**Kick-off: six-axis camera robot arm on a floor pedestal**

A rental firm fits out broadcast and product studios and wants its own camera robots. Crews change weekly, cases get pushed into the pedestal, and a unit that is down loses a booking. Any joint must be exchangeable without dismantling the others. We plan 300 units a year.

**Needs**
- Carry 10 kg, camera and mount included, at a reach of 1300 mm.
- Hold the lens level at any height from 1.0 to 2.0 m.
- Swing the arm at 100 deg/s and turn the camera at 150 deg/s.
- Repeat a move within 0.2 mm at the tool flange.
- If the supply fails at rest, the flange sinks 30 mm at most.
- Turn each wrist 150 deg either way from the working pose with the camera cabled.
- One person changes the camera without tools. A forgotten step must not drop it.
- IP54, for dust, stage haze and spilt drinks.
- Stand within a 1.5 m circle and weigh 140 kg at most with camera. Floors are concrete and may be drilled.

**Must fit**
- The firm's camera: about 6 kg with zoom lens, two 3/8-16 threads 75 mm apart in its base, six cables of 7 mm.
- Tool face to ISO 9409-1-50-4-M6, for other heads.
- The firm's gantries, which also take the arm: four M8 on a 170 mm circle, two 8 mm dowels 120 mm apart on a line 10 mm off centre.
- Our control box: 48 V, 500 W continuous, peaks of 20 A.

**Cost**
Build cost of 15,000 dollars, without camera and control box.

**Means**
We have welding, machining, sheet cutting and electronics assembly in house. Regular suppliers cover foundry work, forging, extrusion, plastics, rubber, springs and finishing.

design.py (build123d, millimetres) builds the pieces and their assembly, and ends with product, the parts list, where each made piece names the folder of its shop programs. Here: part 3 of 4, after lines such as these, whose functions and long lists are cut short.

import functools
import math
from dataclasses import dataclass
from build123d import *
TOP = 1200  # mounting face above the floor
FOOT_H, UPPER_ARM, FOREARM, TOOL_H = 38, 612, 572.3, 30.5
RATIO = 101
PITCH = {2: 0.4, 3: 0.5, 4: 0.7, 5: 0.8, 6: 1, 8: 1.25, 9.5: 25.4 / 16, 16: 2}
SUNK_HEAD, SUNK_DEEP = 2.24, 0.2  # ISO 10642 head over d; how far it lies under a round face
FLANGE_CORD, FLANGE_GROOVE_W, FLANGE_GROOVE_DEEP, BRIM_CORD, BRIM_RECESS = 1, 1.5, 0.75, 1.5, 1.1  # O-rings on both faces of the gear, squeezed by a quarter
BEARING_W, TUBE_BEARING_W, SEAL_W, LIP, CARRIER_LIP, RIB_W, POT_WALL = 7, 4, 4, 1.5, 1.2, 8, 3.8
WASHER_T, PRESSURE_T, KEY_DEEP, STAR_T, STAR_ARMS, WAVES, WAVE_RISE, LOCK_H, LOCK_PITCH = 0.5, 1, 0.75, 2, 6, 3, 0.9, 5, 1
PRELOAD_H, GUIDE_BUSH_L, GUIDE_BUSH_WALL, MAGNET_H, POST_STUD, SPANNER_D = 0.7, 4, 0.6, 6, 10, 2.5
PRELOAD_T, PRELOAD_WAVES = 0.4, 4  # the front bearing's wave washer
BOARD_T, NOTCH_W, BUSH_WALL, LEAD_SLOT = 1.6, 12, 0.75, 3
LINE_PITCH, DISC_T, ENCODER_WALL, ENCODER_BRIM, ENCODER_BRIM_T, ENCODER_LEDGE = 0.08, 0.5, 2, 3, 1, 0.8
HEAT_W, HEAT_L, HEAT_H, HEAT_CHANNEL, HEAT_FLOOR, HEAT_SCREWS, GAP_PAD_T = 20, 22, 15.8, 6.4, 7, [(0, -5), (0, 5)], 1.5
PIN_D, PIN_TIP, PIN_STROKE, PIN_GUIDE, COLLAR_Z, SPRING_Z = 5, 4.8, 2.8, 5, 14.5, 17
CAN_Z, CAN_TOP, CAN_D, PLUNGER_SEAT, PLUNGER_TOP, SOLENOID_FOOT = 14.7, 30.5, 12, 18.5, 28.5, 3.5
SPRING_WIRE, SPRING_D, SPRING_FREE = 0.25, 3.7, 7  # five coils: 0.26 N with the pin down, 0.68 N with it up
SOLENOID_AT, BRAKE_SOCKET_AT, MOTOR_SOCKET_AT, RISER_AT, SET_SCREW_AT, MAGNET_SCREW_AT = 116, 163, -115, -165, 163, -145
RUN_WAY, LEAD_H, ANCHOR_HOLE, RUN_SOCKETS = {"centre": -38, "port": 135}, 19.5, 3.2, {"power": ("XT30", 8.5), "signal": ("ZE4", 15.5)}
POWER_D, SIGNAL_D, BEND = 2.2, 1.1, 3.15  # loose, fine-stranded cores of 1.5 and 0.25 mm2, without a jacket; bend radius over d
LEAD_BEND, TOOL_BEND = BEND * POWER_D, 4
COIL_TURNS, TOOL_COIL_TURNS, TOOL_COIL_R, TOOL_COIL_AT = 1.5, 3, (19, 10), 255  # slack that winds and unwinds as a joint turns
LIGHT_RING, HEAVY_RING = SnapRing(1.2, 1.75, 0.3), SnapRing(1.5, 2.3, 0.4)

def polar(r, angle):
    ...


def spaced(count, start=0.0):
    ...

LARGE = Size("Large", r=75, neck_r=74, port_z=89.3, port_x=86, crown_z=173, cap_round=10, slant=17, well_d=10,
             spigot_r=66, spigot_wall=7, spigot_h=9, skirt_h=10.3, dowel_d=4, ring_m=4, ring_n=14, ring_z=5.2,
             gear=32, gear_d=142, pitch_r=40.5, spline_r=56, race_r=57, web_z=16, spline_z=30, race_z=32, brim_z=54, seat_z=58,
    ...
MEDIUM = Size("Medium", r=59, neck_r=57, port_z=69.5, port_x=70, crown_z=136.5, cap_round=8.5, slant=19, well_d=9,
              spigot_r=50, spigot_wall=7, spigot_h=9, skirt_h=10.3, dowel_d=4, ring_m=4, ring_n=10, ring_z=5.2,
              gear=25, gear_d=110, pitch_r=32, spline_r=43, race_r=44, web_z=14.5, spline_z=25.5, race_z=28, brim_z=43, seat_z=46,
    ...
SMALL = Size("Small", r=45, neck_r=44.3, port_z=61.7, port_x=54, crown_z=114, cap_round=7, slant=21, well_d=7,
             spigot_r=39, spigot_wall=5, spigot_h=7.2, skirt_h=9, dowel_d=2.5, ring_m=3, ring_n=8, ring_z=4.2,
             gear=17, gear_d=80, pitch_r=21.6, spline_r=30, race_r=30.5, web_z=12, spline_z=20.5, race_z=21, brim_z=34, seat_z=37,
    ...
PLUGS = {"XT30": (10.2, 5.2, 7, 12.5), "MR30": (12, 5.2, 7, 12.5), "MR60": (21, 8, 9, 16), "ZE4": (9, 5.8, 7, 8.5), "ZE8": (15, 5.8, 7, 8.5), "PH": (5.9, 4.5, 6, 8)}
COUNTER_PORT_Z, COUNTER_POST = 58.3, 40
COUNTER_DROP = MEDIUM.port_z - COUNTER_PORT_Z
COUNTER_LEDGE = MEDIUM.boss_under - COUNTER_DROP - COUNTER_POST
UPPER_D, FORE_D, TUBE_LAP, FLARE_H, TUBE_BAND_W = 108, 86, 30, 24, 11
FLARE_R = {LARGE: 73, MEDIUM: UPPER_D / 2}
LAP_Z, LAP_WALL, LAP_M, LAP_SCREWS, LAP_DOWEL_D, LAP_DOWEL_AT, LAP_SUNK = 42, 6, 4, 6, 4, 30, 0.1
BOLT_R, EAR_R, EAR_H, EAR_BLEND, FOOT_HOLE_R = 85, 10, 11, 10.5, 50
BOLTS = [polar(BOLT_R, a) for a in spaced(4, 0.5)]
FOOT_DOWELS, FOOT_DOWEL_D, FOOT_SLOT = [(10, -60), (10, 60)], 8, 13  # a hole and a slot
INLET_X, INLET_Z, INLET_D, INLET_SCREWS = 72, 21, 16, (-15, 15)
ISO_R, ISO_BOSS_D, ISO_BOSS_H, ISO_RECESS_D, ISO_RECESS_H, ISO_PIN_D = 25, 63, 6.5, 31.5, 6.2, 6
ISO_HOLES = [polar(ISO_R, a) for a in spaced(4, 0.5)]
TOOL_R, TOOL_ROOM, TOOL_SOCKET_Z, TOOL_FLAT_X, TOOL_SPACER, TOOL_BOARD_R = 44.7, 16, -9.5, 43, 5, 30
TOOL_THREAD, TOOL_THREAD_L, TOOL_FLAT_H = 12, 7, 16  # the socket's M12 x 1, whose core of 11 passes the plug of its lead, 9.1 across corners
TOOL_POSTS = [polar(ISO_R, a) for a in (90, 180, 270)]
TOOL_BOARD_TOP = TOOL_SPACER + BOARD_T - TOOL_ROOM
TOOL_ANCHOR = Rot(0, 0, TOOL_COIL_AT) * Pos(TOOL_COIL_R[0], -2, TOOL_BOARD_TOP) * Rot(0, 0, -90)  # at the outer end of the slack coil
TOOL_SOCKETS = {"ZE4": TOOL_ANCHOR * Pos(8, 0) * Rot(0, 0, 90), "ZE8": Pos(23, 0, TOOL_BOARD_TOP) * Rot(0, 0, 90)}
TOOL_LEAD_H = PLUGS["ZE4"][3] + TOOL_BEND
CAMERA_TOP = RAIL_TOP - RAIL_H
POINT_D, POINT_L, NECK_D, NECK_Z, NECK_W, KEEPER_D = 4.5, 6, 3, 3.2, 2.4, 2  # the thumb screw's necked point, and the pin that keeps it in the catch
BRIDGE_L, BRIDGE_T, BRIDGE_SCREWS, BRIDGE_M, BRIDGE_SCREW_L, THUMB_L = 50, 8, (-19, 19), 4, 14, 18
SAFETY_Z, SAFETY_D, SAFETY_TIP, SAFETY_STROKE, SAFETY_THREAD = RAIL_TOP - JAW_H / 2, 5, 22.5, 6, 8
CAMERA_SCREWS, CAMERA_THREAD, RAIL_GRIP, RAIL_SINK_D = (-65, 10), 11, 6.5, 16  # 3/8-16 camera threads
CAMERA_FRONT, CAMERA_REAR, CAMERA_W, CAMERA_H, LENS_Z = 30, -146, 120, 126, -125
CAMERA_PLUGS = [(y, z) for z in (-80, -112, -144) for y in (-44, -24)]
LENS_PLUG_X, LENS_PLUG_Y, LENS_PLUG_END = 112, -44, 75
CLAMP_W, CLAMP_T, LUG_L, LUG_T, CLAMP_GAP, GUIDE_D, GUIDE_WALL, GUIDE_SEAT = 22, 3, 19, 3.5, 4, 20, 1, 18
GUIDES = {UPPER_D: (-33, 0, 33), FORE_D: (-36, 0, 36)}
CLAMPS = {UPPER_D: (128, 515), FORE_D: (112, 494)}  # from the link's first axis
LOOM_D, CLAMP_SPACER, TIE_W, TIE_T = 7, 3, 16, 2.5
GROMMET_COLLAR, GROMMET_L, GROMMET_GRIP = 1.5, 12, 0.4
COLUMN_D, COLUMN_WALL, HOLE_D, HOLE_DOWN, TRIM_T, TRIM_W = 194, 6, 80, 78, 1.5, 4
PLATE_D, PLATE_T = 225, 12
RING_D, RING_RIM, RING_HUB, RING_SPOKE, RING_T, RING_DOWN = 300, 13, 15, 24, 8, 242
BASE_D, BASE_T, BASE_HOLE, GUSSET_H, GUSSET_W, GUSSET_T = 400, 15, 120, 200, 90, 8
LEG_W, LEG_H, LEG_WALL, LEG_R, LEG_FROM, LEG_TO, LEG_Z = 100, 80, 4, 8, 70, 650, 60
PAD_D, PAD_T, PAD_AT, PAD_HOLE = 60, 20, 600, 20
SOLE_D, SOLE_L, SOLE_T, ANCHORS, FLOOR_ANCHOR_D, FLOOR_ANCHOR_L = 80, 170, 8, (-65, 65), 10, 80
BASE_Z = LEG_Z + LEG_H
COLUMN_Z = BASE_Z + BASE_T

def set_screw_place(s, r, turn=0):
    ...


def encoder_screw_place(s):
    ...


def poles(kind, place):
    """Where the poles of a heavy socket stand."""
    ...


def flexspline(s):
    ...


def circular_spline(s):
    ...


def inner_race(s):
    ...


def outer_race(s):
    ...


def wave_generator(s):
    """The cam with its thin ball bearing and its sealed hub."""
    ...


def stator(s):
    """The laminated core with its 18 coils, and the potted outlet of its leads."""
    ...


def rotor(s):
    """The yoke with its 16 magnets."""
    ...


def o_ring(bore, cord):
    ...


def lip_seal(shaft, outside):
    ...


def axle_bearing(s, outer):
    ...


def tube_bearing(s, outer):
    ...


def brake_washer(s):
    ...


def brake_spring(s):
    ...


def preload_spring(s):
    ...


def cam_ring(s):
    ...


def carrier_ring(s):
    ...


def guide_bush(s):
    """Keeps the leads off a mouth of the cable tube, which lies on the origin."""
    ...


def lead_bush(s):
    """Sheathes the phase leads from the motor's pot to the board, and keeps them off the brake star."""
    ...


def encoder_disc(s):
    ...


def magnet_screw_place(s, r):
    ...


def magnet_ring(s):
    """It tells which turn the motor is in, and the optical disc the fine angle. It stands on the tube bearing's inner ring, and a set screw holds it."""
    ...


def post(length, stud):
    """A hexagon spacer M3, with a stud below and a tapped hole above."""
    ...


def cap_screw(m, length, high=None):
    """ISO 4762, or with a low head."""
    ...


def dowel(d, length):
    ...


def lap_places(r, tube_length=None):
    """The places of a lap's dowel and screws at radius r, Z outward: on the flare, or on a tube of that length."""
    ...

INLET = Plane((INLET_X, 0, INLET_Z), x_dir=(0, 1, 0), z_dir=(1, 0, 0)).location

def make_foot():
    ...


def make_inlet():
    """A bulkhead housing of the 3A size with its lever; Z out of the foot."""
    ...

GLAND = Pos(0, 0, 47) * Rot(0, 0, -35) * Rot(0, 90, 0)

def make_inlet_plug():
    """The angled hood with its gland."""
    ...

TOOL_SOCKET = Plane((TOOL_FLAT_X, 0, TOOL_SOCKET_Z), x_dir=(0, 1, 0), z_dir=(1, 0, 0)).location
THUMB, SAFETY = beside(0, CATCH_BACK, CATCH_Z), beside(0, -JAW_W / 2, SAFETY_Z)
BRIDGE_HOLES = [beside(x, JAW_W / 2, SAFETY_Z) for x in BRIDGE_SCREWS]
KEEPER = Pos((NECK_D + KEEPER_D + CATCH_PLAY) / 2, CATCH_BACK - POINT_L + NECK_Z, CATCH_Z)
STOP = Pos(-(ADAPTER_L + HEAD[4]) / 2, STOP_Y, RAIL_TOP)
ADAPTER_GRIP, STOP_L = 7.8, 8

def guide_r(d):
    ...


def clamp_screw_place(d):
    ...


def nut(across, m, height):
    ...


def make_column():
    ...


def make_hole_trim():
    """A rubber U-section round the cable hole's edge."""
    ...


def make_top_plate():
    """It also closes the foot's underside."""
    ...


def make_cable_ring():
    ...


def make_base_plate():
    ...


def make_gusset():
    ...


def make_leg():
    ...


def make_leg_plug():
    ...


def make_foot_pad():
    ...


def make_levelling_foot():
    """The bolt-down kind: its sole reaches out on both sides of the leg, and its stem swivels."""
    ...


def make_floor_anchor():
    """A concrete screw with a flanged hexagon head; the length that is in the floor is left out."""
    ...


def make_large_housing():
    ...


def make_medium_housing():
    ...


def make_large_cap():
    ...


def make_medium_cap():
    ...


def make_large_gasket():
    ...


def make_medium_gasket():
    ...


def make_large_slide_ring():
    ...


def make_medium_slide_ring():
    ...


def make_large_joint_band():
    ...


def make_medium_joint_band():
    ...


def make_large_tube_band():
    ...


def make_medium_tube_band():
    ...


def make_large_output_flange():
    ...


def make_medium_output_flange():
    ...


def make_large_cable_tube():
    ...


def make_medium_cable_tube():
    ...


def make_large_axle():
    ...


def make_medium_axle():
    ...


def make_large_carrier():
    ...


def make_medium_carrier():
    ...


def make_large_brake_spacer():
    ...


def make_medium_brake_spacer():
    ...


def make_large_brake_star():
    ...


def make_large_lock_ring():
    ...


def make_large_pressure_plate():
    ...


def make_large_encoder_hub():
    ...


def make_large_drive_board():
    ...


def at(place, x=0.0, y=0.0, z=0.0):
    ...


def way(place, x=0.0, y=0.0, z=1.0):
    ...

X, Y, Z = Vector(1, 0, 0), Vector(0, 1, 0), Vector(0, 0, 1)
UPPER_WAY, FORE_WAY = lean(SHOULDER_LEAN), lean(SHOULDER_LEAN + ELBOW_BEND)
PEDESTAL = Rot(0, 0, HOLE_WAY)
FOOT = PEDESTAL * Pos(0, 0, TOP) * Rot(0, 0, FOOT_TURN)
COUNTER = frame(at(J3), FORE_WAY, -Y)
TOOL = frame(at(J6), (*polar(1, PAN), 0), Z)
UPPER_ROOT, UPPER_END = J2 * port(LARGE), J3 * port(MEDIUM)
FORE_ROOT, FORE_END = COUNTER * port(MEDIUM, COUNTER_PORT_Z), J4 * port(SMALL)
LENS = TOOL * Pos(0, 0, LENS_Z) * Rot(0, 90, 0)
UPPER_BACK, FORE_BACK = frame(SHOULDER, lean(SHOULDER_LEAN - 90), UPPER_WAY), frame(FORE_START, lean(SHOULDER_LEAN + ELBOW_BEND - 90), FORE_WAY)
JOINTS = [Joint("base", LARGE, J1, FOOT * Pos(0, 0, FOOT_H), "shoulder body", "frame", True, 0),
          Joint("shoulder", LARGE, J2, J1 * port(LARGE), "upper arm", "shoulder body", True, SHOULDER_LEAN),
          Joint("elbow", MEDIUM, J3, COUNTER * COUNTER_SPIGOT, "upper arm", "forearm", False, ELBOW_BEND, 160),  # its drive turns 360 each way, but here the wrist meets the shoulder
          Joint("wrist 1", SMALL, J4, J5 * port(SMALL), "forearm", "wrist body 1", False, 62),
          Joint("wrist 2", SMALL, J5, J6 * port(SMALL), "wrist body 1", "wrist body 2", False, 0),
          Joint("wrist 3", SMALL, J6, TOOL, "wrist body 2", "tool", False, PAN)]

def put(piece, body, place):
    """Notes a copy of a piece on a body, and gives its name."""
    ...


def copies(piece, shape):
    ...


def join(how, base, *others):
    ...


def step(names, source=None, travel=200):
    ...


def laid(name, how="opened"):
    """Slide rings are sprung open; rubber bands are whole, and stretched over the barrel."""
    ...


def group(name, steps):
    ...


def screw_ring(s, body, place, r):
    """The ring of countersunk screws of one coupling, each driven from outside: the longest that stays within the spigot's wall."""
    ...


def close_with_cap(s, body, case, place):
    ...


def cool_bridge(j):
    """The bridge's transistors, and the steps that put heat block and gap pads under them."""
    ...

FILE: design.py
def build_joint(j):
    """One joint module: its copies, its joins and the steps that put it together."""
    s, place, out, up = j.size, j.place, j.output, way(j.place)
    axle_body, far = f"{j.name} rotor", s.crown_z + 10
    own = lambda piece, body=j.case, shift=Pos(): put(f"{s.name} {piece}", body, place * shift)
    case, seal, coil = own("housing"), own("shaft seal", shift=Pos(0, 0, s.seal_z + SEAL_W) * Rot(180, 0, 0)), own("stator")
    shaft, magnets, preload = own("axle", axle_body), own("rotor", axle_body), own("preload spring", shift=Pos(0, 0, s.preload_z))
    front, rear = ([own("bearing inner ring", axle_body, Pos(0, 0, z)), own("bearing outer ring", shift=Pos(0, 0, z))] for z in (s.bearing_z, s.rear_z))
    lid, lid_ring, bush = own("carrier"), own("carrier ring", shift=Pos(0, 0, s.rear_z)), own("lead bush", shift=Pos(*s.riser) * Rot(0, 0, RISER_AT))
    posts = [own("board post", shift=Pos(x, y, s.carrier_z)) for x, y in s.posts]
    layer = lambda piece, z=0: own(piece, axle_body, Pos(0, 0, z))
    stack = [layer("brake spacer"), layer("pressure plate", s.clutch_z), layer("friction washer", s.star_z - WASHER_T), own("brake star", f"{j.name} brake star", Pos(0, 0, s.star_z)),
             layer("friction washer", s.star_z + STAR_T), layer("pressure plate", s.wave_z - PRESSURE_T), *[layer("wave spring", s.wave_z + k * s.wave_t) for k in range(s.wave_n)], layer("lock ring")]
    grub, hub_screw = put("Set screw", axle_body, place * set_screw_place(s, s.axle_d / 2 + 4)), put("Encoder screw", axle_body, place * encoder_screw_place(s))
    hub, disc = layer("encoder hub"), layer("encoder disc")
    steady = [own("tube bearing inner ring", j.flange, Pos(0, 0, s.tube_bearing_z)), layer("tube bearing outer ring", s.tube_bearing_z)]
    brakes = {name: [put("Solenoid", j.case, place * spot), put("Brake pin", f"{j.name} {name} pin", place * spot), put("Brake spring", j.case, place * spot * Pos(0, 0, COLLAR_Z))]
              for name, spot in s.solenoids.items()}
    brake_screws = [put("Solenoid screw", j.case, place * Pos(x, y, s.carrier_z + SOLENOID_FOOT)) for x, y in s.solenoid_holes]
    hat, outer, cam, nose_ring = own("flexspline"), own("output bearing outer ring"), own("wave generator", axle_body), own("cam ring", axle_body, Pos(0, 0, s.cam_z))
    spline, inner, flange, tube = (put(f"{s.name} {piece}", j.flange, out) for piece in ("circular spline", "output bearing inner ring", "output flange", "cable tube"))
    magnet, magnet_screw = own("magnet ring", j.flange), put("Set screw", j.flange, place * magnet_screw_place(s, s.tube_end_d / 2 + 4))
    fix = [own("gear screw", shift=Pos(x, y, s.race_z) * Rot(180, 0, 0)) for x, y in s.fix_holes]
    flange_screws = [put(f"{s.name} flange screw", j.flange, out * Pos(x, y, s.floor_z) * Rot(180, 0, 0)) for x, y in s.out_holes]
    flange_seal = put(f"{s.name} hub seal", j.flange, out * Pos(0, 0, s.hub_seal_z))
    flange_cord, brim_cord = own("flange O-ring", j.flange, Pos(0, 0, s.web_z - FLANGE_GROOVE_DEEP / 2)), own("brim O-ring", shift=Pos(0, 0, s.seat_z + BRIM_RECESS / 2))
    pin = put(f"Coupling dowel {s.dowel_d:g}", j.flange, out * Pos(s.dowel_r, 0, s.floor_z - 4))
    board = own("drive board", shift=Pos(0, 0, s.board_z))
    sockets = {name: put(f"{kind} socket", j.case, place * spot) for name, (kind, spot) in s.sockets.items()}
    plugs = {name: put(f"{kind} plug", j.case, place * spot) for name, (kind, spot) in s.sockets.items() if (j, name) != (JOINTS[-1], "centre power")}
    anchors = [put("Lead anchor", j.case, place * spot) for spot in s.anchors.values()]
    mouths = [own("guide bush", j.flange, spot) for spot in (Pos(0, 0, s.tube_top), Pos(0, 0, s.floor_z) * Rot(180, 0, 0))]
    optical = put("Optical read head", j.case, place * Pos(s.optical_r, 0, s.board_z) * Rot(180, 0, 0))
    magnetic = put("Magnetic read head", j.case, place * Pos(s.magnetic_r, 0, s.board_top))
    tall = [own("cap post", shift=Pos(x, y, s.board_top)) for x, y in s.posts]
    transistors, cooling = cool_bridge(j) if s.cooled else ([], [])

    join("glue", case, coil), join("glue", shaft, magnets), join("glue", hub, disc)
    join("glue", flange, tube)  # it cures with the tube's top in its bearing, and so in line
    join("press", case, seal), join("press", flange, flange_seal, pin), join("press", shaft, front[0], rear[0], cam), join("press", lid, rear[1]), join("press", hub, steady[1])
    join("solder", board, *sockets.values(), optical, magnetic, *transistors)
    join("snap", board, *anchors), join("press", tube, *mouths)
    for name, one in plugs.items():
        join("press", sockets[name], one)  # gripping or latched plugs
    j.housing, j.motor, j.brakes, j.clutch, j.mesh = case, [coil, magnets], brakes, stack[3:5], [cam, hat if j.rides else spline]
    j.port_plugs = [plugs.pop(f"port {lead}") for lead in RUN_SOCKETS]  # they come in through the port when the next link is coupled
    # The rear bearing goes into the carrier by its outer ring and onto the axle by its inner ring, so that no press load passes its balls
    cartridge = [step(shaft), step(magnets, up, far), group(f"{j.name} carrier", [step(lid), step(rear, -up, 30), laid(lid_ring)]), step(f"@{j.name} carrier", up, far), step(front, -up, far)]
    return [step(case), step(seal, up, far), step(preload, up, far), step(coil, up, far), group(f"{j.name} axle", cartridge), step(f"@{j.name} axle", up, far),
            step(bush, up, far), step(posts, up, far), *[step(name, up, far) for name in stack], step(grub, way(place * set_screw_place(s, 0)), 8),
            group(f"{j.name} encoder", [step(hub), step(steady, up, 20), step(disc, up, 20)]), step(f"@{j.name} encoder", up, far), step(hub_screw, way(place * encoder_screw_place(s)), 8),
            *[step(brake, up, far) for brake in brakes.values()], step(brake_screws, up, far), *cooling,
            step(brim_cord, -up, s.seat_z + 10), step([hat, outer, inner, spline, cam], -up, s.seat_z + 10), laid(nose_ring), step(fix, -up, s.pot_z),
            group(f"{j.name} output", [step(flange), step(tube, up, 20), step([flange_seal, flange_cord], up, far), step(pin, -up, 20)]), step(f"@{j.name} output", -up, far), step(flange_screws, -up, 50),
            group(f"{j.name} board", [step(board), step([*sockets.values(), magnetic], up, 20), step([optical, *transistors], -up, 20), step(anchors, up, 20)]), step(f"@{j.name} board", up, 90),
            step(magnet, up, 90), step(magnet_screw, way(place * magnet_screw_place(s, 0)), 8), step(tall, up, 90),
            step(mouths[0], up, 20), step(mouths[1], -up, 20), step(plugs.values(), up, 90)]


def couple(j):
    """Screws an output flange to the spigot in it, and closes the turning gap."""
    s = j.size
    band = put(f"{s.name} joint band", j.case, j.place)
    join("press", j.housing, band)  # it grips by its stretch
    return [*screw_ring(s, j.flange, j.output, s.skirt_r), laid(put(f"{s.name} slide ring", j.flange, j.output)), laid(band)]


def fasten_tube(s, body, place):
    return [*screw_ring(s, body, place, FLARE_R.get(s, FORE_D / 2)), laid(put(f"{s.name} tube band", body, place))]


def build_tube(name, flare_name, d, body, root, end, back):
    """An arm tube with its flare, and the loom's clamps and guides slid onto it."""
    along, (low, high) = way(root), CLAMPS[d]
    tube, cone = put(f"{name} tube", body, end), put(flare_name, body, root)
    spots = [back * Pos(0, 0, low), back * Pos(0, 0, high) * Rot(180, 0, 0)]
    clamps = [put(f"{name} clamp", body, spot) for spot in spots]
    guides = [put(f"{name} guide", body, back * Pos(*polar(guide_r(d), a), low + CLAMP_W / 2 - GUIDE_SEAT + GROMMET_COLLAR)) for a in GUIDES[d]]
    grommets = [[put("Guide grommet", body, spot * Pos(*polar(guide_r(d), side * a), CLAMP_W / 2 - GUIDE_SEAT)) for a in GUIDES[d]] for spot, side in zip(spots, (1, -1))]
    pin_place, *screw_places = (root * spot for spot in lap_places(d / 2 - LAP_SUNK - SUNK_DEEP))
    pin = put(f"Coupling dowel {LAP_DOWEL_D}", body, pin_place * Pos(0, 0, -8))
    steps = [step(tube), step(cone, -along, 50), step(pin, way(pin_place), 14), *[step(put(f"Coupling screw M{LAP_M}x10", body, spot), way(spot), 14) for spot in screw_places],
             step(clamps[0], along, high), step(grommets[0], along, 40), step(guides, along, 40), step(grommets[1], along, 20), step(clamps[1], along, 80)]
    for spot in (spot * clamp_screw_place(d) for spot in spots):
        steps += [step(put("Clamp spacer", body, spot * Pos(0, 0, -LUG_T - CLAMP_SPACER)), way(spot, -1, 0, 0), 20), step(put("Clamp screw", body, spot), way(spot), 30), step(put("Clamp nut", body, spot * Pos(0, 0, -CLAMP_GAP - 2 * LUG_T) * Rot(180, 0, 0)), -way(spot), 15)]
    join("glue", tube, cone), join("press", tube, pin), join("clamp", tube, *clamps)
    for guide, *ends in zip(guides, *grommets):
        join("press", guide, *ends)
    return steps


def build_pedestal():
    on = lambda piece, place: put(piece, "frame", PEDESTAL * place)
    quarters = [Rot(0, 0, a) for a in spaced(4, 0.5)]
    base, column = on("Base plate", Pos(0, 0, BASE_Z)), on("Column", Pos(0, 0, COLUMN_Z))
    hoop, top = on("Cable ring", Pos(0, 0, TOP - RING_DOWN)), put("Top plate", "frame", FOOT * Pos(0, 0, -PLATE_T))
    gussets = [on("Gusset", q * Pos(COLUMN_D / 2, GUSSET_T / 2, COLUMN_Z) * Rot(90, 0, 0)) for q in quarters]
    legs = [on("Leg", q * Pos(0, 0, LEG_Z + LEG_H / 2)) for q in quarters]
    pads = [on("Foot pad", q * Pos(PAD_AT, 0, LEG_Z - PAD_T)) for q in quarters]
    plugs = [on("Leg plug", q * Pos(LEG_TO, 0, LEG_Z + LEG_H / 2)) for q in quarters]
    feet = [on("Levelling foot", q * Pos(PAD_AT, 0, 0)) for q in quarters]
    nuts = [on("Lock nut", q * Pos(PAD_AT, 0, LEG_Z - PAD_T) * Rot(180, 0, 0)) for q in quarters]
    anchors = [on("Floor anchor", q * Pos(PAD_AT, y, SOLE_T)) for q in quarters for y in ANCHORS]
    join("weld", base, column, *legs, *gussets), join("weld", column, hoop, top, *gussets)  # MAG fillet welds
    for leg, pad, stopper in zip(legs, pads, plugs):
        join("weld", leg, pad), join("press", leg, stopper)
    return [step(base), step(legs, -Z, 50), step(pads, -Z, 30), step(column, Z, 50), step(gussets, Z, 50), step(hoop, Z, RING_DOWN + 20), step(top, Z, 30),
            laid(on("Hole trim", Pos(0, 0, COLUMN_Z))),
            group("feet", [step(feet), step(nuts, Z, 80)]), step("@feet", -Z, 70), *[step(name, way(PEDESTAL * q, 1, 0, 0), 30) for name, q in zip(plugs, quarters)],
            step(anchors, Z, FLOOR_ANCHOR_L + 10)]


def build_foot():
    pins = [put("Foot dowel", "frame", FOOT * Pos(x, y, -PLATE_T)) for x, y in FOOT_DOWELS]
    bolts = [put("Foot bolt", "frame", FOOT * Pos(x, y, EAR_H)) for x, y in BOLTS]
    inlet, hood, out = put("Inlet", "frame", FOOT * INLET), put("Inlet plug", "frame", FOOT * INLET), way(FOOT * INLET)
    screws = [put("Inlet screw", "frame", FOOT * INLET * Pos(y, 0, 4)) for y in INLET_SCREWS]
    join("press", "Top plate-1", *pins)
    join("press", inlet, hood)  # locked by its lever
    return [step(pins, Z, 30), step(put("Foot", "frame", FOOT), Z, 30), step(bolts, Z, 60), step(inlet, out, 50), step(screws, out, 40), step(hood, out, 30)]


def build_counterpiece():
    s, place = MEDIUM, COUNTER * Pos(0, 0, -COUNTER_DROP)
    posts = [put("Counterpiece post", "forearm", COUNTER * Pos(x, y, COUNTER_LEDGE)) for x, y in s.posts]
    return [step(put("Elbow counterpiece", "forearm", COUNTER)), step(posts, way(place), 70)]


def build_tool():
    on = lambda piece, place=Pos(): put(piece, "tool", TOOL * place)
    flange, board, outlet = on("Tool flange"), on("Tool board", Pos(0, 0, TOOL_SPACER - TOOL_ROOM)), on("Tool socket", TOOL_SOCKET)
    spacers = [on("Board spacer", Pos(x, y, -TOOL_ROOM)) for x, y in TOOL_POSTS]
    screws = [on("Board screw", Pos(x, y, TOOL_BOARD_TOP)) for x, y in TOOL_POSTS]
    sockets, plugs = ([on(f"{kind} {half}", spot) for kind, spot in TOOL_SOCKETS.items()] for half in ("socket", "plug"))
    anchor = on("Tool lead anchor", TOOL_ANCHOR)
    join("solder", board, *sockets), join("snap", board, anchor)
    for a, b in zip(sockets, plugs):
        join("press", a, b)  # latched plugs
    # The socket's lead goes through its hole plug first, and turns with it while the pocket is still empty
    return [step(flange), step(outlet, way(TOOL * TOOL_SOCKET), 20), step(spacers, Z, 40), group("tool board", [step(board), step(sockets, Z, 20)]), step("@tool board", Z, 40),
            step(screws, Z, 40), step(plugs, Z, 40), step(anchor, Z, 40)]


def build_camera():
    on = lambda piece, place=Pos(): put(piece, "tool", TOOL * place)
    ahead, near = way(LENS), way(TOOL * THUMB)
    adapter, pin, rail, camera = on("Camera adapter"), on("Adapter dowel", Pos(ISO_R, 0, -TOOL_H - 6)), on("Camera rail"), on("Camera")
    catch, bridge, thumb, keeper = on("Camera catch"), on("Catch bridge"), on("Thumb screw", THUMB * Pos(0, 0, THUMB_L - POINT_L)), on("Catch pin", KEEPER * Pos(0, 0, -3))
    bridge_screws = [on("Bridge screw", place * Pos(0, 0, BRIDGE_T)) for place in BRIDGE_HOLES]
    plunger, safety, stop = on("Safety plunger", SAFETY), on("Safety pin", SAFETY), on("Stop screw", STOP)
    bolts = [on("Adapter screw", Pos(x, y, -TOOL_H - ADAPTER_GRIP) * Rot(180, 0, 0)) for x, y in ISO_HOLES]
    screws = [on("Camera screw", Pos(x, 0, CAMERA_TOP + RAIL_GRIP)) for x in CAMERA_SCREWS]
    plugs = [on("Camera plug", Pos(CAMERA_REAR, y, z) * Rot(0, -90, 0)) for y, z in CAMERA_PLUGS]
    mount, lens, hood = (put(piece, "tool", LENS) for piece in ("Lens mount", "Lens", "Lens hood"))
    join("press", adapter, pin), join("press", catch, keeper)
    join("press", camera, *plugs)  # bayonet plugs
    return [group("adapter", [step(adapter), step(pin, Z, 20)]), step("@adapter", -Z, 30), step(bolts, -Z, 40),
            group("catch", [step(bridge), step(thumb, near, 30), step(catch, -near, 15), step(keeper, Z, 12)]), step("@catch", near, 30), step(bridge_screws, near, 30),
            step([plunger, safety], -near, 30),
            group("camera", [step([camera, mount, lens, hood]), step(rail, Z, 20), step([*screws, stop], Z, 30)]),
            step("@camera", -ahead, 170) | {"aside": {safety: -near * SAFETY_STROKE}}, step(plugs, -ahead, 20)]


# ================================================================ cables
def hoop(a, b, d, level=None):
    """From a, going up, over to b, going down, as low as it can or at a level: (point, direction, across) in a joint's frame."""
    a, b = Vector(a), Vector(b)
    over = Vector(b.X - a.X, b.Y - a.Y, 0)
    u, r = over.normalized(), min(BEND * d, over.length / 2)
    top = level - r if level else max(a.Z, b.Z)
    a_top, b_top = Vector(a.X, a.Y, top), Vector(b.X, b.Y, top)
    points = [(a, Z), (a_top, Z), (a_top + (u + Z) * r, u), (b_top + (Z - u) * r, u), (b_top, -Z), (b, -Z)]
    return [(p, v, Z.cross(u)) for k, (p, v) in enumerate(points) if not k or (p - points[k - 1][0]).length > 0.01]


def placed(body, place, points):
    return [(body, at(place, *p), way(place, *v), way(place, *across)) for p, v, across in points]


def backward(path):
    return [(body, p, -v, across) for body, p, v, across in path[::-1]]


def plug_top(s, name):
    kind, place = s.sockets[name]
    return at(place, z=PLUGS[kind][3])


def wound(centre, angles, radii, levels):
    """An arc, spiral or helix that runs anticlockwise about an upright axis, without its last point."""
    count, points = math.ceil((angles[1] - angles[0]) / 60), []
    for k in range(count):
        angle, r, z = (a + (b - a) * k / count for a, b in (angles, radii, levels))
        out = Vector(*polar(1, angle))
        ahead = Z.cross(out) * r * math.radians(angles[1] - angles[0]) + out * (radii[1] - radii[0]) + Z * (levels[1] - levels[0])
        points.append((Vector(*centre, z) + out * r, ahead.normalized(), out))
    return points


def coil_end(r, bend):
    """Radius and sweep of the arc between a coil of radius r and the bend onto its axis."""
    radius = (r * r - bend * bend) / (2 * r)
    return radius, 90 + math.degrees(math.atan2(radius, bend))


def into_tube(r, angle, z, bend):
    """From the end of a coil in to the axis, and up."""
    radius, sweep = coil_end(r, bend)
    across = Vector(*polar(1, angle + sweep))
    return [*wound(polar(r - radius, angle), (angle, angle + sweep), (radius, radius), (z, z)), (Z * z - Z.cross(across) * bend, Z.cross(across), across), (Z * (z + bend), Z, across)]


def slack_coil(j, level):
    """From a run at this level under the output flange, round a loose coil in the next link's neck, into the cable tube."""
    r, low, high = j.size.r / 2, level + 2 * LEAD_BEND, j.size.floor_z - LEAD_BEND
    radius, sweep = coil_end(r, LEAD_BEND)
    start, end = 90 + sweep, 90 + sweep + 360 * COIL_TURNS
    return placed(j.flange, j.output, [*wound((-LEAD_BEND, -radius), (90, start), (radius, radius), (low, low)), *wound((0, 0), (start, end), (r, r), (low, high)), *into_tube(r, end, high, LEAD_BEND)])


def to_tube(j, lead):
    """From the board through the anchor, and down into the cable tube."""
    s = j.size
    return backward(placed(j.case, j.place, hoop((0, 0, s.board_z), plug_top(s, f"centre {lead}"), POWER_D, s.board_top + LEAD_H)))


def to_port(j, lead):
    """From the board through the anchor, past the motor and out of the side port."""
    s = j.size
    over = hoop((s.drop_x, 0, s.board_z), plug_top(s, f"port {lead}"), POWER_D, s.board_top + LEAD_H)
    return backward(placed(j.case, j.place, [(Vector(s.drop_x + LEAD_BEND, 0, s.port_z), -X, Y), (Vector(s.drop_x, 0, s.port_z + LEAD_BEND), Z, Y), *over]))


def carried(path):
    """The path with its first point's side kept all along, so that no core changes sides."""
    points, side = [], path[0][3]
    for body, p, v, across in path:
        side = across if across.dot(side) >= 0 else -across
        points.append((body, p, v, side))
    return points


def span(first, second):
    """Two paths from their plugs that end face to face; the straight between them twists until each core meets itself."""
    first, second = carried(first), carried(second)
    (body, start, v, a), (_, end, _, b) = first[-1], second[-1]
    twist = math.degrees(math.atan2(a.cross(b).dot(v), a.dot(b)))
    return [*first, *[(body, start + (end - start) * part, v, a.rotate(Axis((0, 0, 0), v), twist * part)) for part in (1 / 3, 2 / 3)], *backward(second)]


def strand(path, d, finish, aside=0.0, above=0.0):
    """One cable of several that run side by side."""
    return {"d": d, "finish": finish, "through": [[body, p + across * aside + v.cross(across) * above, v] for body, p, v, across in carried(path)]}


BRAKE_D, ARM_CABLE_D, LENS_LEAD_D = 1.6, 9, 3.5
POWER_CORES = {"red rubber": 1, "black rubber": -1}  # red lies on the XT30's pole 2, marked +, and black on pole 1, marked -
SIGNAL_CORES = {"orange rubber": (-0.5, -0.5), "white rubber": (0.5, -0.5), "green rubber": (0.5, 0.5)}  # control rail and RS-485 pair; the pair's twist is left out
TOOL_CORES = SIGNAL_CORES | {"blue rubber": (-0.5, 0.5)}  # and 0 V


def spans(lead):
    """From the inlet to the last wrist, board by board. The elbow's twist has the forearm's length; every other joint has a slack coil."""
    base, shoulder, elbow, wrist_1, wrist_2, wrist_3 = JOINTS
    inlet = placed("frame", FOOT, [(Vector(INLET_X, 0, INLET_Z), -X, Y), (Vector(LEAD_BEND, 0, INLET_Z), -X, Y), (Vector(0, 0, INLET_Z + LEAD_BEND), Z, Y)])
    corner = placed("forearm", COUNTER, [(Vector(30, 0, COUNTER_PORT_Z), -X, Y), (Vector(0, 0, COUNTER_PORT_Z - 30), -Z, Y)])
    coiled = lambda j, other: span(to_tube(j, lead), to_port(other, lead) + slack_coil(j, other.size.drop_x - other.size.port_x))
    return [span(to_tube(base, lead), inlet + slack_coil(base, INLET_Z - FOOT_H)), coiled(shoulder, base), span(to_port(shoulder, lead), to_port(elbow, lead)),
            span(to_tube(elbow, lead), to_port(wrist_1, lead) + corner), coiled(wrist_1, wrist_2), coiled(wrist_2, wrist_3)]


def tool_span():
    """From the last wrist to the tool board, by a flat spiral like a clock's spring."""
    top, run, z = at(TOOL_SOCKETS["ZE4"], z=PLUGS["ZE4"][3]), way(TOOL_ANCHOR, -1, 0, 0), TOOL_BOARD_TOP + TOOL_LEAD_H
    end = TOOL_COIL_AT + 360 * TOOL_COIL_TURNS
    spiral = [(top, Z, Z.cross(run)), (top + (Z + run) * TOOL_BEND, run, Z.cross(run)), *wound((0, 0), (TOOL_COIL_AT, end), TOOL_COIL_R, (z, z)), *into_tube(TOOL_COIL_R[1], end, z, TOOL_BEND)]
    return span(to_tube(JOINTS[-1], "signal"), placed("tool", TOOL, spiral))


def phases(j):
    """Three leads abreast in their bush, each to its own pole."""
    s = j.size
    kind, place = s.sockets["motor"]
    outlet, ends = Vector(*s.riser, s.core_z + s.core_h + s.coil_h), [at(pole, z=PLUGS[kind][3]) for pole in poles(kind, place)]
    across = Z.cross(ends[1] - outlet).normalized()
    return [strand(placed(j.case, j.place, hoop(outlet + across * k * s.lead_d, end, s.lead_d)), s.lead_d, colour)
            for k, end, colour in zip((-1, 0, 1), sorted(ends, key=across.dot), ("black rubber", "yellow rubber", "white rubber"))]


def inner_cables():
    """Power and signal leads from board to board, each motor's phases and each brake's lead."""
    cables = [strand(path, POWER_D, colour, side * (POWER_D / 2 + SIGNAL_D)) for path in spans("power") for colour, side in POWER_CORES.items()]
    for path, cores in [*((path, SIGNAL_CORES) for path in spans("signal")), (tool_span(), TOOL_CORES)]:
        cables += [strand(path, SIGNAL_D, colour, aside * SIGNAL_D, above * SIGNAL_D) for colour, (aside, above) in cores.items()]
    for j in JOINTS:
        cables += [*phases(j), *[strand(placed(j.case, j.place, hoop(at(spot, z=CAN_TOP), plug_top(j.size, name), BRAKE_D)), BRAKE_D, "grey rubber") for name, spot in j.size.solenoids.items()]]
    io = at(TOOL_SOCKETS["ZE8"], z=PLUGS["ZE8"][3])
    lead = [(io, Z, Y), (io + Vector(3.3, 0, 3.3), X, Y), (io + Vector(6.6, 0, 0), -Z, Y), (at(TOOL_SOCKET, z=-TOOL_THREAD_L), X, Y)]
    return cables + [strand(placed("tool", TOOL, lead), 1, "grey rubber")]


def flowing(points):
    """Gives each (body, point) or (body, point, direction) the direction of a smooth line through them."""
    out = []
    for k, (body, p, *v) in enumerate(points):
        out.append([body, p, v[0] if v else ((p - points[k - 1][1]).normalized() + (points[k + 1][1] - p).normalized()).normalized()])
    return out


def marks(body, place, *points):
    return [(body, at(place, *p[:3]), *([way(place, *p[3])] if len(p) > 3 else [])) for p in points]


def from_floor(y):
    """From a plug on the floor under the base plate, and up inside the column."""
    return marks("frame", PEDESTAL, (-330, y, 20, X), (-90, y, 20, X), (0, y, 110, Z), (15, y, 900, Z))


def through_guide(d, body, back, angle):
    """Over the flare's shoulder, and through one guide tube."""
    (low, high), r = CLAMPS[d], guide_r(d)
    mouth, inward = low - CLAMP_W / 2, (*polar(-0.75, angle), 0.66)
    bend = [(*polar(r + 20, 0.9 * angle), mouth - 43, Z), (*polar(r + 10, angle), mouth - 21, inward)] if d == UPPER_D else [(*polar(r + 9, angle), mouth - 21, inward)]
    return marks(body, back, *bend, (*polar(r, angle), mouth, Z), (*polar(r, angle), high + CLAMP_W / 2, Z))


def loom_line(upper=0, fore=0):
    """The middle of the camera loom, through the guides at these angles."""
    return flowing([*from_floor(14), *marks("frame", PEDESTAL, (35, 10, 1055), (92, 14, 1100, X), (150, 42, 1062), (170, 62, 985), (176, 74, 860), (190, 20, 660), (165, -110, 560)),
                    *marks("frame", Pos(), (-125, 155, 660), (-109, 176, 930), (-107, 176, 985)), *marks("upper arm", Pos(), (-103, 176, 1180), (-101, 176, 1247)),
                    *marks("upper arm", UPPER_BACK, (93, 0, -15)), *through_guide(UPPER_D, "upper arm", UPPER_BACK, upper),
                    *marks("upper arm", Pos(), (195, 168, 1915), (222, 150, 1984)), *marks("forearm", Pos(), (285, 115, 2012), (353, 80, 1990), (400, 58, 1915)),
                    *through_guide(FORE_D, "forearm", FORE_BACK, fore), *marks("forearm", Pos(), (652, 48, 1385)),
                    *marks("tool", TOOL, (-131, -80, -44), (-171, -74, -153), (-220, -52, -266), (-262, -40, -326), (-310, -30, -336), (-340, -27, -268), (-305, -30, -175, (1, 0, 1.6)))])


def loom():
    """Six camera cables: bundled round the first, two abreast in each guide, and fanned out to the camera's plugs."""
    cables, middle, outer = [], loom_line(), loom_line(1, 1)
    lanes = [(1, None), (1, 180), (0, -36), (0, -108), (2, 36), (2, 108)]
    for k, ((lane, angle), (y, z)) in enumerate(zip(lanes, CAMERA_PLUGS)):
        points, across = [], way(PEDESTAL, 0, -1, 0)
        for (body, p, v), (_, centre, _), (_, beside, _) in zip(loom_line(GUIDES[UPPER_D][lane], GUIDES[FORE_D][lane]), middle, outer):
            in_guide = (beside - centre).length > 0.01
            across = -Y if in_guide else (across - v * across.dot(v)).normalized()
            out, side = (0, (-1) ** k * LOOM_D / 2) if in_guide else (0, 0) if angle is None else polar(LOOM_D, angle)
            points.append([body, p + across.cross(v) * out + across * side, v])
        cables.append({"d": LOOM_D, "finish": "black rubber", "through": [*points, ["tool", at(TOOL, CAMERA_REAR - 34, y, z), way(LENS)]]})
    return cables


def arm_line():
    """The controller's cable, up the column and through a ferrite to the inlet plug."""
    gland = FOOT * INLET * GLAND
    return flowing([*from_floor(-18), *marks("frame", PEDESTAL, (35, -22, 1050), (100, -8, 1104, (1, -0.1, 0.5)), (134, -28, 1172, (-0.4, -0.7, 1))), ("frame", at(gland, z=34), -way(gland))])


def lens_lead():
    return flowing(marks("tool", TOOL, (LENS_PLUG_X, LENS_PLUG_Y, LENS_Z - LENS_PLUG_END, -Z), (104, -42, -262), (50, -38, -320), (-49, -34, -327), (-134, -30, -287), (-192, -30, -215), (-178, -32, -174), (CAMERA_REAR, -34, -170, X)))


def along_cable(piece, mark):
    body, p, v = mark
    return put(piece, body, Plane(p, z_dir=v).location)


def dress():
    middle, supply = loom_line(), arm_line()
    ties = [along_cable("Cable tie", middle[k]) for k in (13, 15, 16, 21, 22, 24, 25, 31, 32, 35)]
    ends = [put(piece, "frame", PEDESTAL * Pos(-330, y, 0)) for piece, y in (("Studio plug", 14), ("Controller plug", -18))]
    return [*[laid(name, "tied") for name in ties], laid(along_cable("Ferrite", supply[6])), step(ends, Z, 30)]


def make_floor_plug():
    with BuildPart() as part:
        Box(70, 30, 40, align=(Align.MAX, Align.CENTER, Align.MIN))
        fillet(part.edges().filter_by(Axis.X), 4)
    return part.part


def build_all():
    base, shoulder, elbow, wrist_1, wrist_2, wrist_3 = JOINTS
    module = lambda j, source: [group(j.name, build_joint(j)), step(f"@{j.name}", source, 40)]
    return [*build_pedestal(), *build_foot(),
            *module(base, Z), *couple(base), *module(shoulder, Y), *couple(shoulder),
            group("upper tube", build_tube("Upper", "Shoulder flare", UPPER_D, "upper arm", UPPER_ROOT, UPPER_END, UPPER_BACK)), step("@upper tube", UPPER_WAY, 40),
            *fasten_tube(LARGE, "upper arm", UPPER_ROOT), *module(elbow, UPPER_WAY), *fasten_tube(MEDIUM, "upper arm", UPPER_END),
            group("counterpiece", build_counterpiece()), step("@counterpiece", -Y, 40), *couple(elbow),
            group("forearm tube", build_tube("Forearm", "Elbow flare", FORE_D, "forearm", FORE_ROOT, FORE_END, FORE_BACK)), step("@forearm tube", FORE_WAY, 40),
            *fasten_tube(MEDIUM, "forearm", FORE_ROOT), *module(wrist_1, FORE_WAY), *fasten_tube(SMALL, "forearm", FORE_END),
            *module(wrist_2, Y), *couple(wrist_1), *module(wrist_3, X), *couple(wrist_2), group("tool flange", build_tool()), step("@tool flange", -Z, 40), *couple(wrist_3),
            *[one for j in JOINTS for one in (step(j.port_plugs, way(j.place), 40), *close_with_cap(j.size, j.case, j.housing, j.place))],
            *close_with_cap(MEDIUM, "forearm", "Elbow counterpiece-1", COUNTER * Pos(0, 0, -COUNTER_DROP)),
            *build_camera(), *dress()]


# ================================================================ what each piece is
def made(name, material, finish, **more):
    return {name: {"folder": name.lower().replace(" ", "_"), "material": material, "finish": finish, **more}}


def bought(name, what, finish=None, material=None, grams=None, **more):
    facts = {"bought": what, "finish": finish, "material": material, "grams": grams, **more}
    return {name: {key: value for key, value in facts.items() if value is not None}}


def thread(male, d, start, end, pitch=None):
    return {"male": male, "d": d, "pitch": pitch or PITCH[d], "from": start, "to": end}


def bought_post(name, length, stud):
    return bought(name, f"hexagon spacer M3 x {length:g}, male-female", "brass", "brass C360", round(0.2 * length, 1),
                  threads=[thread(True, 3, [0, 0, 0], [0, 0, -stud]), thread(False, 3, [0, 0, length], [0, 0, length - 8])])


ALLOY, CASTING, STEEL, BAR_STEEL = "aluminium 6061-T6", "aluminium A356", "mild steel S235", "free-cutting steel 11SMnPb30"
ARM_GREY, CAP_GREY, COLUMN_GREY, BLACK = "#7d858f paint", "#3d4756 plastic", "#8b9aa2 paint", "black plastic"

def pieces_of(s):
    n, steel = s.name, "bearing steel 100Cr6"
    gear = f"high-torque strain wave gear reducer size {s.gear}, {RATIO}:1, hollow hat type with crossed roller bearing, {s.gear_d} outside"
    motor = f"frameless servo motor {s.stator_d} x {s.core_h}, 48 V, {s.motor_nm[0]} N m at {s.amps[0]} A continuous, {s.motor_nm[1]} N m at {s.amps[1]} A peak"
    bearing = f"shielded ball bearing {s.bearing}, {s.axle_d} x {s.bearing_d} x {BEARING_W}, greased for life, clearance C3"  # the rear one is pressed on both rings
    steady = f"shielded thin-section ball bearing {s.tube_bearing}, {s.tube_end_d} x {s.tube_bearing_d} x {TUBE_BEARING_W}"
    wave = f"wave washer {s.axle_d} x {s.axle_d + 9} x {s.wave_t}, {WAVES} waves, free height {s.wave_t + WAVE_RISE + s.wave_travel:g}, {s.wave_force} N at {s.wave_t + WAVE_RISE:g}"
    return (made(f"{n} housing", CASTING, ARM_GREY) | made(f"{n} cap", "PP", CAP_GREY) | made(f"{n} gasket", "foam", "black rubber")
            | made(f"{n} slide ring", "acetal (POM)", "#c9ced3 plastic", flexible=True) | made(f"{n} joint band", "rubber NBR", "black rubber") | made(f"{n} tube band", "rubber NBR", "black rubber")
            | made(f"{n} output flange", ALLOY, "aluminium") | made(f"{n} cable tube", "aluminium 6063-T6", "aluminium") | made(f"{n} axle", "alloy steel 42CrMo4", "steel", threads=[thread(True, s.axle_d, [0, 0, s.thread_z], [0, 0, s.thread_top], LOCK_PITCH)])
            | made(f"{n} carrier", ALLOY, "aluminium") | made(f"{n} brake spacer", BAR_STEEL, "steel") | made(f"{n} brake star", "spring steel", "blackened steel")
            | made(f"{n} pressure plate", "spring steel", "blackened steel") | made(f"{n} encoder hub", BAR_STEEL, "steel")
            | made(f"{n} lock ring", BAR_STEEL, "steel", threads=[thread(False, s.axle_d, [0, 0, s.lock_z], [0, 0, s.lock_z + LOCK_H], LOCK_PITCH)]) | made(f"{n} drive board", "FR4", "green")
            | bought(f"{n} flexspline", gear, "steel", "alloy steel 42CrMo4", s.gear_g[0])
            | bought(f"{n} circular spline", gear, "blackened steel", "ductile iron", s.gear_g[1])
            | bought(f"{n} wave generator", gear, "steel", steel, s.gear_g[2])
            | bought(f"{n} output bearing outer ring", gear, "steel", steel, s.gear_g[3])
            | bought(f"{n} output bearing inner ring", gear, "steel", steel, s.gear_g[4],
                     threads=[thread(False, s.gear_m, [x, y, s.spline_z], [x, y, s.brim_z - 0.5]) for x, y in s.out_holes])
            | bought(f"{n} stator", motor, "copper", "electrical steel M270-35A", round(0.78 * s.motor_g))
            | bought(f"{n} rotor", motor, "blackened steel", STEEL, round(0.22 * s.motor_g))
            | bought(f"{n} bearing inner ring", bearing, "steel", steel) | bought(f"{n} bearing outer ring", bearing, "steel", steel)
            | bought(f"{n} tube bearing inner ring", steady, "steel", steel) | bought(f"{n} tube bearing outer ring", steady, "steel", steel)
            | bought(f"{n} shaft seal", f"shaft seal G {s.axle_d} x {s.seal_d} x {SEAL_W}", "black rubber", "rubber NBR", 2)
            | bought(f"{n} hub seal", f"shaft seal G {s.hub_d} x {s.hub_seal_d} x {SEAL_W}", "black rubber", "rubber NBR", 2)
            | bought(f"{n} flange O-ring", f"ORING {s.flange_o_ring}x{FLANGE_CORD}", material="rubber NBR") | bought(f"{n} brim O-ring", f"ORING {s.brim_o_ring}x{BRIM_CORD}", material="rubber NBR")
            | bought(f"{n} friction washer", f"sintered bronze friction washer {s.axle_d} x {s.axle_d + 9} x {WASHER_T}, run dry, friction 0.2 to 0.3", "brass", "sintered bronze", 1)
            | bought(f"{n} wave spring", wave, "steel", "spring steel", flexible=True)
            | bought(f"{n} preload spring", f"wave washer for a bearing of {s.bearing_d}, {PRELOAD_T} thick, {PRELOAD_WAVES} waves, free height {s.preload_free}, 60 N at {PRELOAD_H}", "steel", "spring steel", flexible=True)
            | bought(f"{n} guide bush", f"slit cable bush for a bore of {s.tube_bore:g}", "white plastic", "PA6", 0.2)
            | bought(f"{n} cam ring", f"snap ring without lugs DIN 9925 (SW), for a shaft of {s.nose_d}, {s.nose_ring.t} thick", "blackened steel", "spring steel", flexible=True)
            | bought(f"{n} carrier ring", f"snap ring without lugs DIN 9926 (SB), for a bore of {s.bearing_d}, {HEAVY_RING.t} thick", "blackened steel", "spring steel", flexible=True)
            | bought(f"{n} encoder disc", f"optical encoder disc {2 * s.disc_r:g}, {s.lines} lines at a pitch of {LINE_PITCH}", "chrome", "stainless steel 304")
            | bought(f"{n} magnet ring", f"absolute encoder magnet ring {s.tube_end_d} x {2 * s.magnet_r:g}, on a hub", "blackened steel", ALLOY,
                     threads=[thread(False, 3, at(magnet_screw_place(s, s.magnet_r)), at(magnet_screw_place(s, s.tube_end_d / 2)))])
            | bought(f"{n} lead bush", f"slit cable sleeve {s.lead_hole} x {s.lead_hole + 2 * BUSH_WALL} with a collar", BLACK, "PA6", 0.5)
            | bought(f"{n} gear screw", f"ISO4762 M{s.gear_m}x{s.fix_len}") | bought(f"{n} flange screw", f"ISO4762 M{s.gear_m}x{s.out_len}")
            | bought_post(f"{n} board post", s.board_post, POST_STUD) | bought_post(f"{n} cap post", s.cap_post, 6))


def all_pieces():
    camera = "cinema camera kit 12 V 47 W: box camera, PL mount, 17-120 mm servo zoom and hood"
    solenoid = f"pull solenoid 12 V 1.5 W (24 W for 0.1 s: 1 N) with foot, hardened locking pin {PIN_D} and return spring, wire {SPRING_WIRE}, free length {SPRING_FREE}"
    plunger = f"sprung index plunger M8 x 1, pin {SAFETY_D}, stroke {SAFETY_STROKE}, 6 to 14 N"
    pieces = (pieces_of(LARGE) | pieces_of(MEDIUM) | pieces_of(SMALL)
              | made("Elbow counterpiece", CASTING, ARM_GREY) | made("Foot", ALLOY, "aluminium") | made("Tool flange", ALLOY, "aluminium") | made("Tool board", "FR4", "green")
              | made("Upper tube", ALLOY, "aluminium") | made("Forearm tube", ALLOY, "aluminium") | made("Shoulder flare", ALLOY, "aluminium") | made("Elbow flare", ALLOY, "aluminium")
              | made("Upper clamp", "PA6-GF30", BLACK) | made("Forearm clamp", "PA6-GF30", BLACK)
              | made("Upper guide", "aluminium 6063-T6", "black paint") | made("Forearm guide", "aluminium 6063-T6", "black paint")
              | made("Camera adapter", ALLOY, "black anodised") | made("Camera catch", ALLOY, "black anodised") | made("Camera rail", ALLOY, "black anodised")
              | made("Catch bridge", STEEL, "blackened steel") | made("Heat block", ALLOY, "aluminium")
              | made("Foot pad", STEEL, COLUMN_GREY, threads=[thread(False, 16, [0, 0, 0], [0, 0, PAD_T])]))
    for name in ("Column", "Top plate", "Cable ring", "Base plate", "Gusset", "Leg"):
        pieces |= made(name, STEEL, COLUMN_GREY)
    for kind, rating, finish, grams in (("XT30", "2 poles, 15 A each, 30 A peak", "yellow plastic", 1), ("MR30", "3 poles, 15 A each", "yellow plastic", 1.4), ("MR60", "3 poles, 30 A each", "yellow plastic", 4),
                                        ("ZE4", "latched, 4 poles, 2 A each", "white plastic", 0.3), ("ZE8", "latched, 8 poles, 2 A each", "white plastic", 0.5), ("PH", "2 poles, 2 A each", "white plastic", 0.15)):
        pieces |= bought(f"{kind} socket", f"{kind} header, {rating}", finish, "PA6", grams) | bought(f"{kind} plug", f"{kind} keyed plug, {rating}", finish, "PA6", grams)
    return (pieces | bought_post("Counterpiece post", COUNTER_POST, 6)
            | bought("Solenoid", solenoid, "zinc steel", STEEL, 18) | bought("Brake pin", solenoid, "steel", "hardened shaft steel", 3) | bought("Brake spring", solenoid, "steel", "spring steel", 0.03)
            | bought("Lead anchor", "snap-in stand-off with cable tie, tall", "white plastic", "PA6", 0.4) | bought("Tool lead anchor", "snap-in stand-off with cable tie, short", "white plastic", "PA6", 0.3)
            | bought("Bridge transistor", "MOSFET BSC040N10NS5, 100 V, 4 milliohms", BLACK, "PPS-GF40", 0.1) | bought("Heat block screw", "ISO4762 M3x12") | bought("Encoder screw", "ISO4026 M2x2")
            | bought("Gap pad", f"self-adhesive thermal gap pad, {GAP_PAD_T} thick, 6 W/mK", "grey rubber", "silicone", 0.7)
            | bought("Guide grommet", f"grommet for two cables of {LOOM_D} in a bore of {GUIDE_D - 2 * GUIDE_WALL}", "black rubber", "rubber EPDM")
            | bought("Optical read head", f"reflective optical encoder sensor 3.3 V, for a line pitch of {LINE_PITCH}", BLACK, "PC", 0.1)
            | bought("Magnetic read head", "absolute magnetic encoder sensor 3.3 V", BLACK, "PC", 0.3)
            | bought("Coupling screw M3x8", "ISO10642 M3x8") | bought("Coupling screw M4x10", "ISO10642 M4x10") | bought("Coupling screw M4x12", "ISO10642 M4x12")
            | bought("Cap screw", "socket cap screw M3 x 8 with captive sealing washer", "zinc steel", STEEL, 0.9, threads=[thread(True, 3, [0, 0, 0], [0, 0, WASHER_T - 8])])
            | bought("Set screw", "brass-tipped set screw M3 x 4", "blackened steel", STEEL, 0.15, threads=[thread(True, 3, [0, 0, 0], [0, 0, -4])])
            | bought("Clamp spacer", f"spacer sleeve 5.3 x 8 x {CLAMP_SPACER}", "brass", "brass C360", 0.7)
            | bought("Hole trim", f"edge trim strip for a wall of {COLUMN_WALL}", "black rubber", "rubber EPDM")
            | bought("Solenoid screw", "ISO4762 M3x8") | bought("Coupling dowel 4", "ISO2338 4x8") | bought("Coupling dowel 2.5", "ISO2338 2.5x8")
            | bought("Foot dowel", "ISO2338 8x20") | bought("Foot bolt", "ISO4762 M8x22") | bought("Inlet screw", "ISO4762 M3x10") | bought("Board screw", "ISO4762 M3x12")
            | bought("Adapter screw", "ISO4762 M6x16") | bought("Adapter dowel", "ISO2338 6x12") | bought("Clamp screw", "ISO4762 M5x16", "zinc steel") | bought("Clamp nut", "ISO4032 M5")
            | bought("Lock nut", "ISO4032 M16") | bought("Board spacer", f"spacer sleeve 3.2 x 6 x {TOOL_SPACER}", "brass", "brass C360", 0.9)
            | bought("Levelling foot", f"bolt-down levelling foot {SOLE_D} x {SOLE_L}, M16 x 70", "blackened steel", STEEL, 1060, threads=[thread(True, 16, [0, 0, 18], [0, 0, 90])])
            | bought("Floor anchor", f"concrete screw anchor {FLOOR_ANCHOR_D} x {FLOOR_ANCHOR_L}, 6 kN in tension and in shear", "zinc steel", "bolt steel 23MnB4")
            | bought("Leg plug", "ribbed tube plug 100 x 80", BLACK, "HDPE", 45)
            | bought("Inlet", "bulkhead connector size 3A, 48 V 20 A, control rail and bus", "light grey paint", "zinc", 50)
            | bought("Inlet plug", "angled plug hood size 3A, 48 V 20 A, control rail and bus", "light grey paint", "zinc", 80)
            | bought("Controller plug", "plug to the control box, 48 V 20 A, control rail and bus", "light grey paint", "zinc", 120)
            | bought("Studio plug", "multi-pin plug to the studio: video, sync, network and 12 V", BLACK, "PA6-GF30", 120)
            | bought("Ferrite", "snap-on ferrite for a cable of 9", "light grey plastic", "PA6", 70) | bought("Cable tie", f"hook-and-loop cable tie {TIE_W} wide", BLACK, "PA6", 1.5)
            | bought("Tool socket", "panel socket with an M12 x 1 body for an M8 plug, 8 poles, 24 V 1.5 A, with seal and cap", "steel", "brass C360", 9,
                     threads=[thread(True, TOOL_THREAD, [0, 0, 0], [0, 0, -TOOL_THREAD_L], 1)])
            | bought("Thumb screw", f"star knob screw M6 x {THUMB_L} with necked thrust point", BLACK, STEEL, 18, threads=[thread(True, 6, [0, 0, 0], [0, 0, POINT_L + 0.3 - THUMB_L])])
            | bought("Catch pin", "ISO2338 2x6") | bought("Bridge screw", f"ISO4762 M{BRIDGE_M}x{BRIDGE_SCREW_L}") | bought("Stop screw", f"ISO4762 M4x{STOP_L}")
            | bought("Safety plunger", plunger, "blackened steel", STEEL, 9, threads=[thread(True, 8, [0, 0, 0], [0, 0, -SAFETY_THREAD], 1)]) | bought("Safety pin", plunger, "#c0283a plastic", "hardened shaft steel", 7)
            | bought("Camera screw", "camera screw 3/8-16 x 16", "steel", "stainless steel 304", 14, threads=[thread(True, 9.5, [0, 0, 0], [0, 0, -16])])
            | bought("Camera", camera, "#1b1d20 plastic", "aluminium A380", 2700, threads=[thread(False, 9.5, [x, 0, CAMERA_TOP], [x, 0, CAMERA_TOP - CAMERA_THREAD]) for x in CAMERA_SCREWS])
            | bought("Lens mount", camera, "#c0283a paint", ALLOY, 60)
            | bought("Lens", camera, "#2b2e33 plastic", ALLOY, 2900)
            | bought("Lens hood", camera, "#1b1d20 plastic", "ABS", 110)
            | bought("Camera plug", "BNC or XLR cable plug", "#3a3c40 plastic", "brass C360", 15))


def joints():
    """The six axes, and on each its motor's axle, the brake star that slips on it between sprung washers, and the brake's one or two pins."""
    out, parent = [], "frame"
    for j in JOINTS:
        child, axis = j.case if j.rides else j.flange, axis_of(j)
        out += [{"name": j.name, "type": "hinge", "on": parent, "moves": child, "at": at(j.place, z=j.size.port_z), "axis": axis, "range": [-j.travel - j.drawn, j.travel - j.drawn]},
                {"name": f"{j.name} rotor", "type": "hinge", "on": j.case, "moves": f"{j.name} rotor", "at": at(j.place, z=j.size.core_z), "axis": axis},
                {"name": f"{j.name} clutch", "type": "hinge", "on": f"{j.name} rotor", "moves": f"{j.name} brake star", "at": at(j.place, z=j.size.star_z), "axis": axis,
                 "holds_by": j.clutch},  # run in, then set to slip at 5, 2.3 and 0.6 N m: 505, 229 and 61 at the joint, above the drive's peak and under the gear's emergency limit
                *[{"name": f"{j.name} {name}", "type": "slide", "on": j.case, "moves": f"{j.name} {name} pin", "at": at(j.place * spot, z=CAN_Z), "axis": -way(j.place),
                   "range": [0, PIN_STROKE], "holds_by": j.brakes[name][:2]} for name, spot in j.size.solenoids.items()]]  # drawn with the coil on, which holds the pin up against its spring
        parent = child
    return out


def axis_of(j):
    return {"wrist 1": Y, "wrist 2": X}.get(j.name, way(j.place))


if __name__ == "__main__":
    order = build_all()
    assembly = Compound(children=[
        *copies("Base plate", make_base_plate()),  # Base plate
        *copies("Column", make_column()),  # Column
        *copies("Hole trim", make_hole_trim()),  # Hole trim
        *copies("Top plate", make_top_plate()),  # Top plate
        *copies("Cable ring", make_cable_ring()),  # Cable ring
        *copies("Gusset", make_gusset()),  # Gusset
        *copies("Leg", make_leg()),  # Leg
        *copies("Foot pad", make_foot_pad()),  # Foot pad
        *copies("Leg plug", make_leg_plug()),  # Leg plug
        *copies("Levelling foot", make_levelling_foot()),  # Levelling foot
        *copies("Lock nut", nut(24, 16, 14.8)),  # Lock nut
        *copies("Floor anchor", make_floor_anchor()),  # Floor anchor
        *copies("Foot", make_foot()),  # Foot
        *copies("Inlet", make_inlet()),  # Inlet
        *copies("Inlet plug", make_inlet_plug()),  # Inlet plug
        *copies("Foot dowel", dowel(FOOT_DOWEL_D, 20)),  # Foot dowel
        *copies("Foot bolt", cap_screw(8, 22)),  # Foot bolt
        *copies("Inlet screw", cap_screw(3, 10)),  # Inlet screw
        *copies("Large housing", make_large_housing()),  # Large housing
        *copies("Large cap", make_large_cap()),  # Large cap
        *copies("Large gasket", make_large_gasket()),  # Large gasket
        *copies("Large slide ring", make_large_slide_ring()),  # Large slide ring
        *copies("Large joint band", make_large_joint_band()),  # Large joint band
        *copies("Large tube band", make_large_tube_band()),  # Large tube band
        *copies("Large output flange", make_large_output_flange()),  # Large output flange
        *copies("Large cable tube", make_large_cable_tube()),  # Large cable tube
        *copies("Large axle", make_large_axle()),  # Large axle
        *copies("Large carrier", make_large_carrier()),  # Large carrier
        *copies("Large brake spacer", make_large_brake_spacer()),  # Large brake spacer
        *copies("Large brake star", make_large_brake_star()),  # Large brake star
        *copies("Large lock ring", make_large_lock_ring()),  # Large lock ring
        *copies("Large pressure plate", make_large_pressure_plate()),  # Large pressure plate
        *copies("Large encoder hub", make_large_encoder_hub()),  # Large encoder hub
        *copies("Large drive board", make_large_drive_board()),  # Large drive board
        *copies("Large flexspline", flexspline(LARGE)),  # Large flexspline
        *copies("Large circular spline", circular_spline(LARGE)),  # Large circular spline
        *copies("Large wave generator", wave_generator(LARGE)),  # Large wave generator
        *copies("Large output bearing outer ring", outer_race(LARGE)),  # Large output bearing outer ring
        *copies("Large output bearing inner ring", inner_race(LARGE)),  # Large output bearing inner ring
        *copies("Large stator", stator(LARGE)),  # Large stator
        *copies("Large rotor", rotor(LARGE)),  # Large rotor
        *copies("Large bearing inner ring", axle_bearing(LARGE, outer=False)),  # Large bearing inner ring
        *copies("Large bearing outer ring", axle_bearing(LARGE, outer=True)),  # Large bearing outer ring
        *copies("Large tube bearing inner ring", tube_bearing(LARGE, outer=False)),  # Large tube bearing inner ring
        *copies("Large tube bearing outer ring", tube_bearing(LARGE, outer=True)),  # Large tube bearing outer ring
        *copies("Large shaft seal", lip_seal(LARGE.axle_d, LARGE.seal_d)),  # Large shaft seal
        *copies("Large hub seal", lip_seal(LARGE.hub_d, LARGE.hub_seal_d)),  # Large hub seal
        *copies("Large flange O-ring", o_ring(LARGE.flange_o_ring, FLANGE_CORD)),  # Large flange O-ring
        *copies("Large brim O-ring", o_ring(LARGE.brim_o_ring, BRIM_CORD)),  # Large brim O-ring
        *copies("Large friction washer", brake_washer(LARGE)),  # Large friction washer
        *copies("Large wave spring", brake_spring(LARGE)),  # Large wave spring
        *copies("Large preload spring", preload_spring(LARGE)),  # Large preload spring
        *copies("Large guide bush", guide_bush(LARGE)),  # Large guide bush
        *copies("Large cam ring", cam_ring(LARGE)),  # Large cam ring
        *copies("Large carrier ring", carrier_ring(LARGE)),  # Large carrier ring
        *copies("Large encoder disc", encoder_disc(LARGE)),  # Large encoder disc
        *copies("Large magnet ring", magnet_ring(LARGE)),  # Large magnet ring
        *copies("Large lead bush", lead_bush(LARGE)),  # Large lead bush
        *copies("Large gear screw", cap_screw(LARGE.gear_m, LARGE.fix_len)),  # Large gear screw
        *copies("Large flange screw", cap_screw(LARGE.gear_m, LARGE.out_len)),  # Large flange screw
        *copies("Large board post", post(LARGE.board_post, POST_STUD)),  # Large board post
        *copies("Large cap post", post(LARGE.cap_post, 6)),  # Large cap post
        *copies("Medium housing", make_medium_housing()),  # Medium housing
        *copies("Medium cap", make_medium_cap()),  # Medium cap
        *copies("Medium gasket", make_medium_gasket()),  # Medium gasket
        *copies("Medium slide ring", make_medium_slide_ring()),  # Medium slide ring
        *copies("Medium joint band", make_medium_joint_band()),  # Medium joint band
        *copies("Medium tube band", make_medium_tube_band()),  # Medium tube band
        *copies("Medium output flange", make_medium_output_flange()),  # Medium output flange
        *copies("Medium cable tube", make_medium_cable_tube()),  # Medium cable tube
        *copies("Medium axle", make_medium_axle()),  # Medium axle
        *copies("Medium carrier", make_medium_carrier()),  # Medium carrier
        *copies("Medium brake spacer", make_medium_brake_spacer()),  # Medium brake spacer
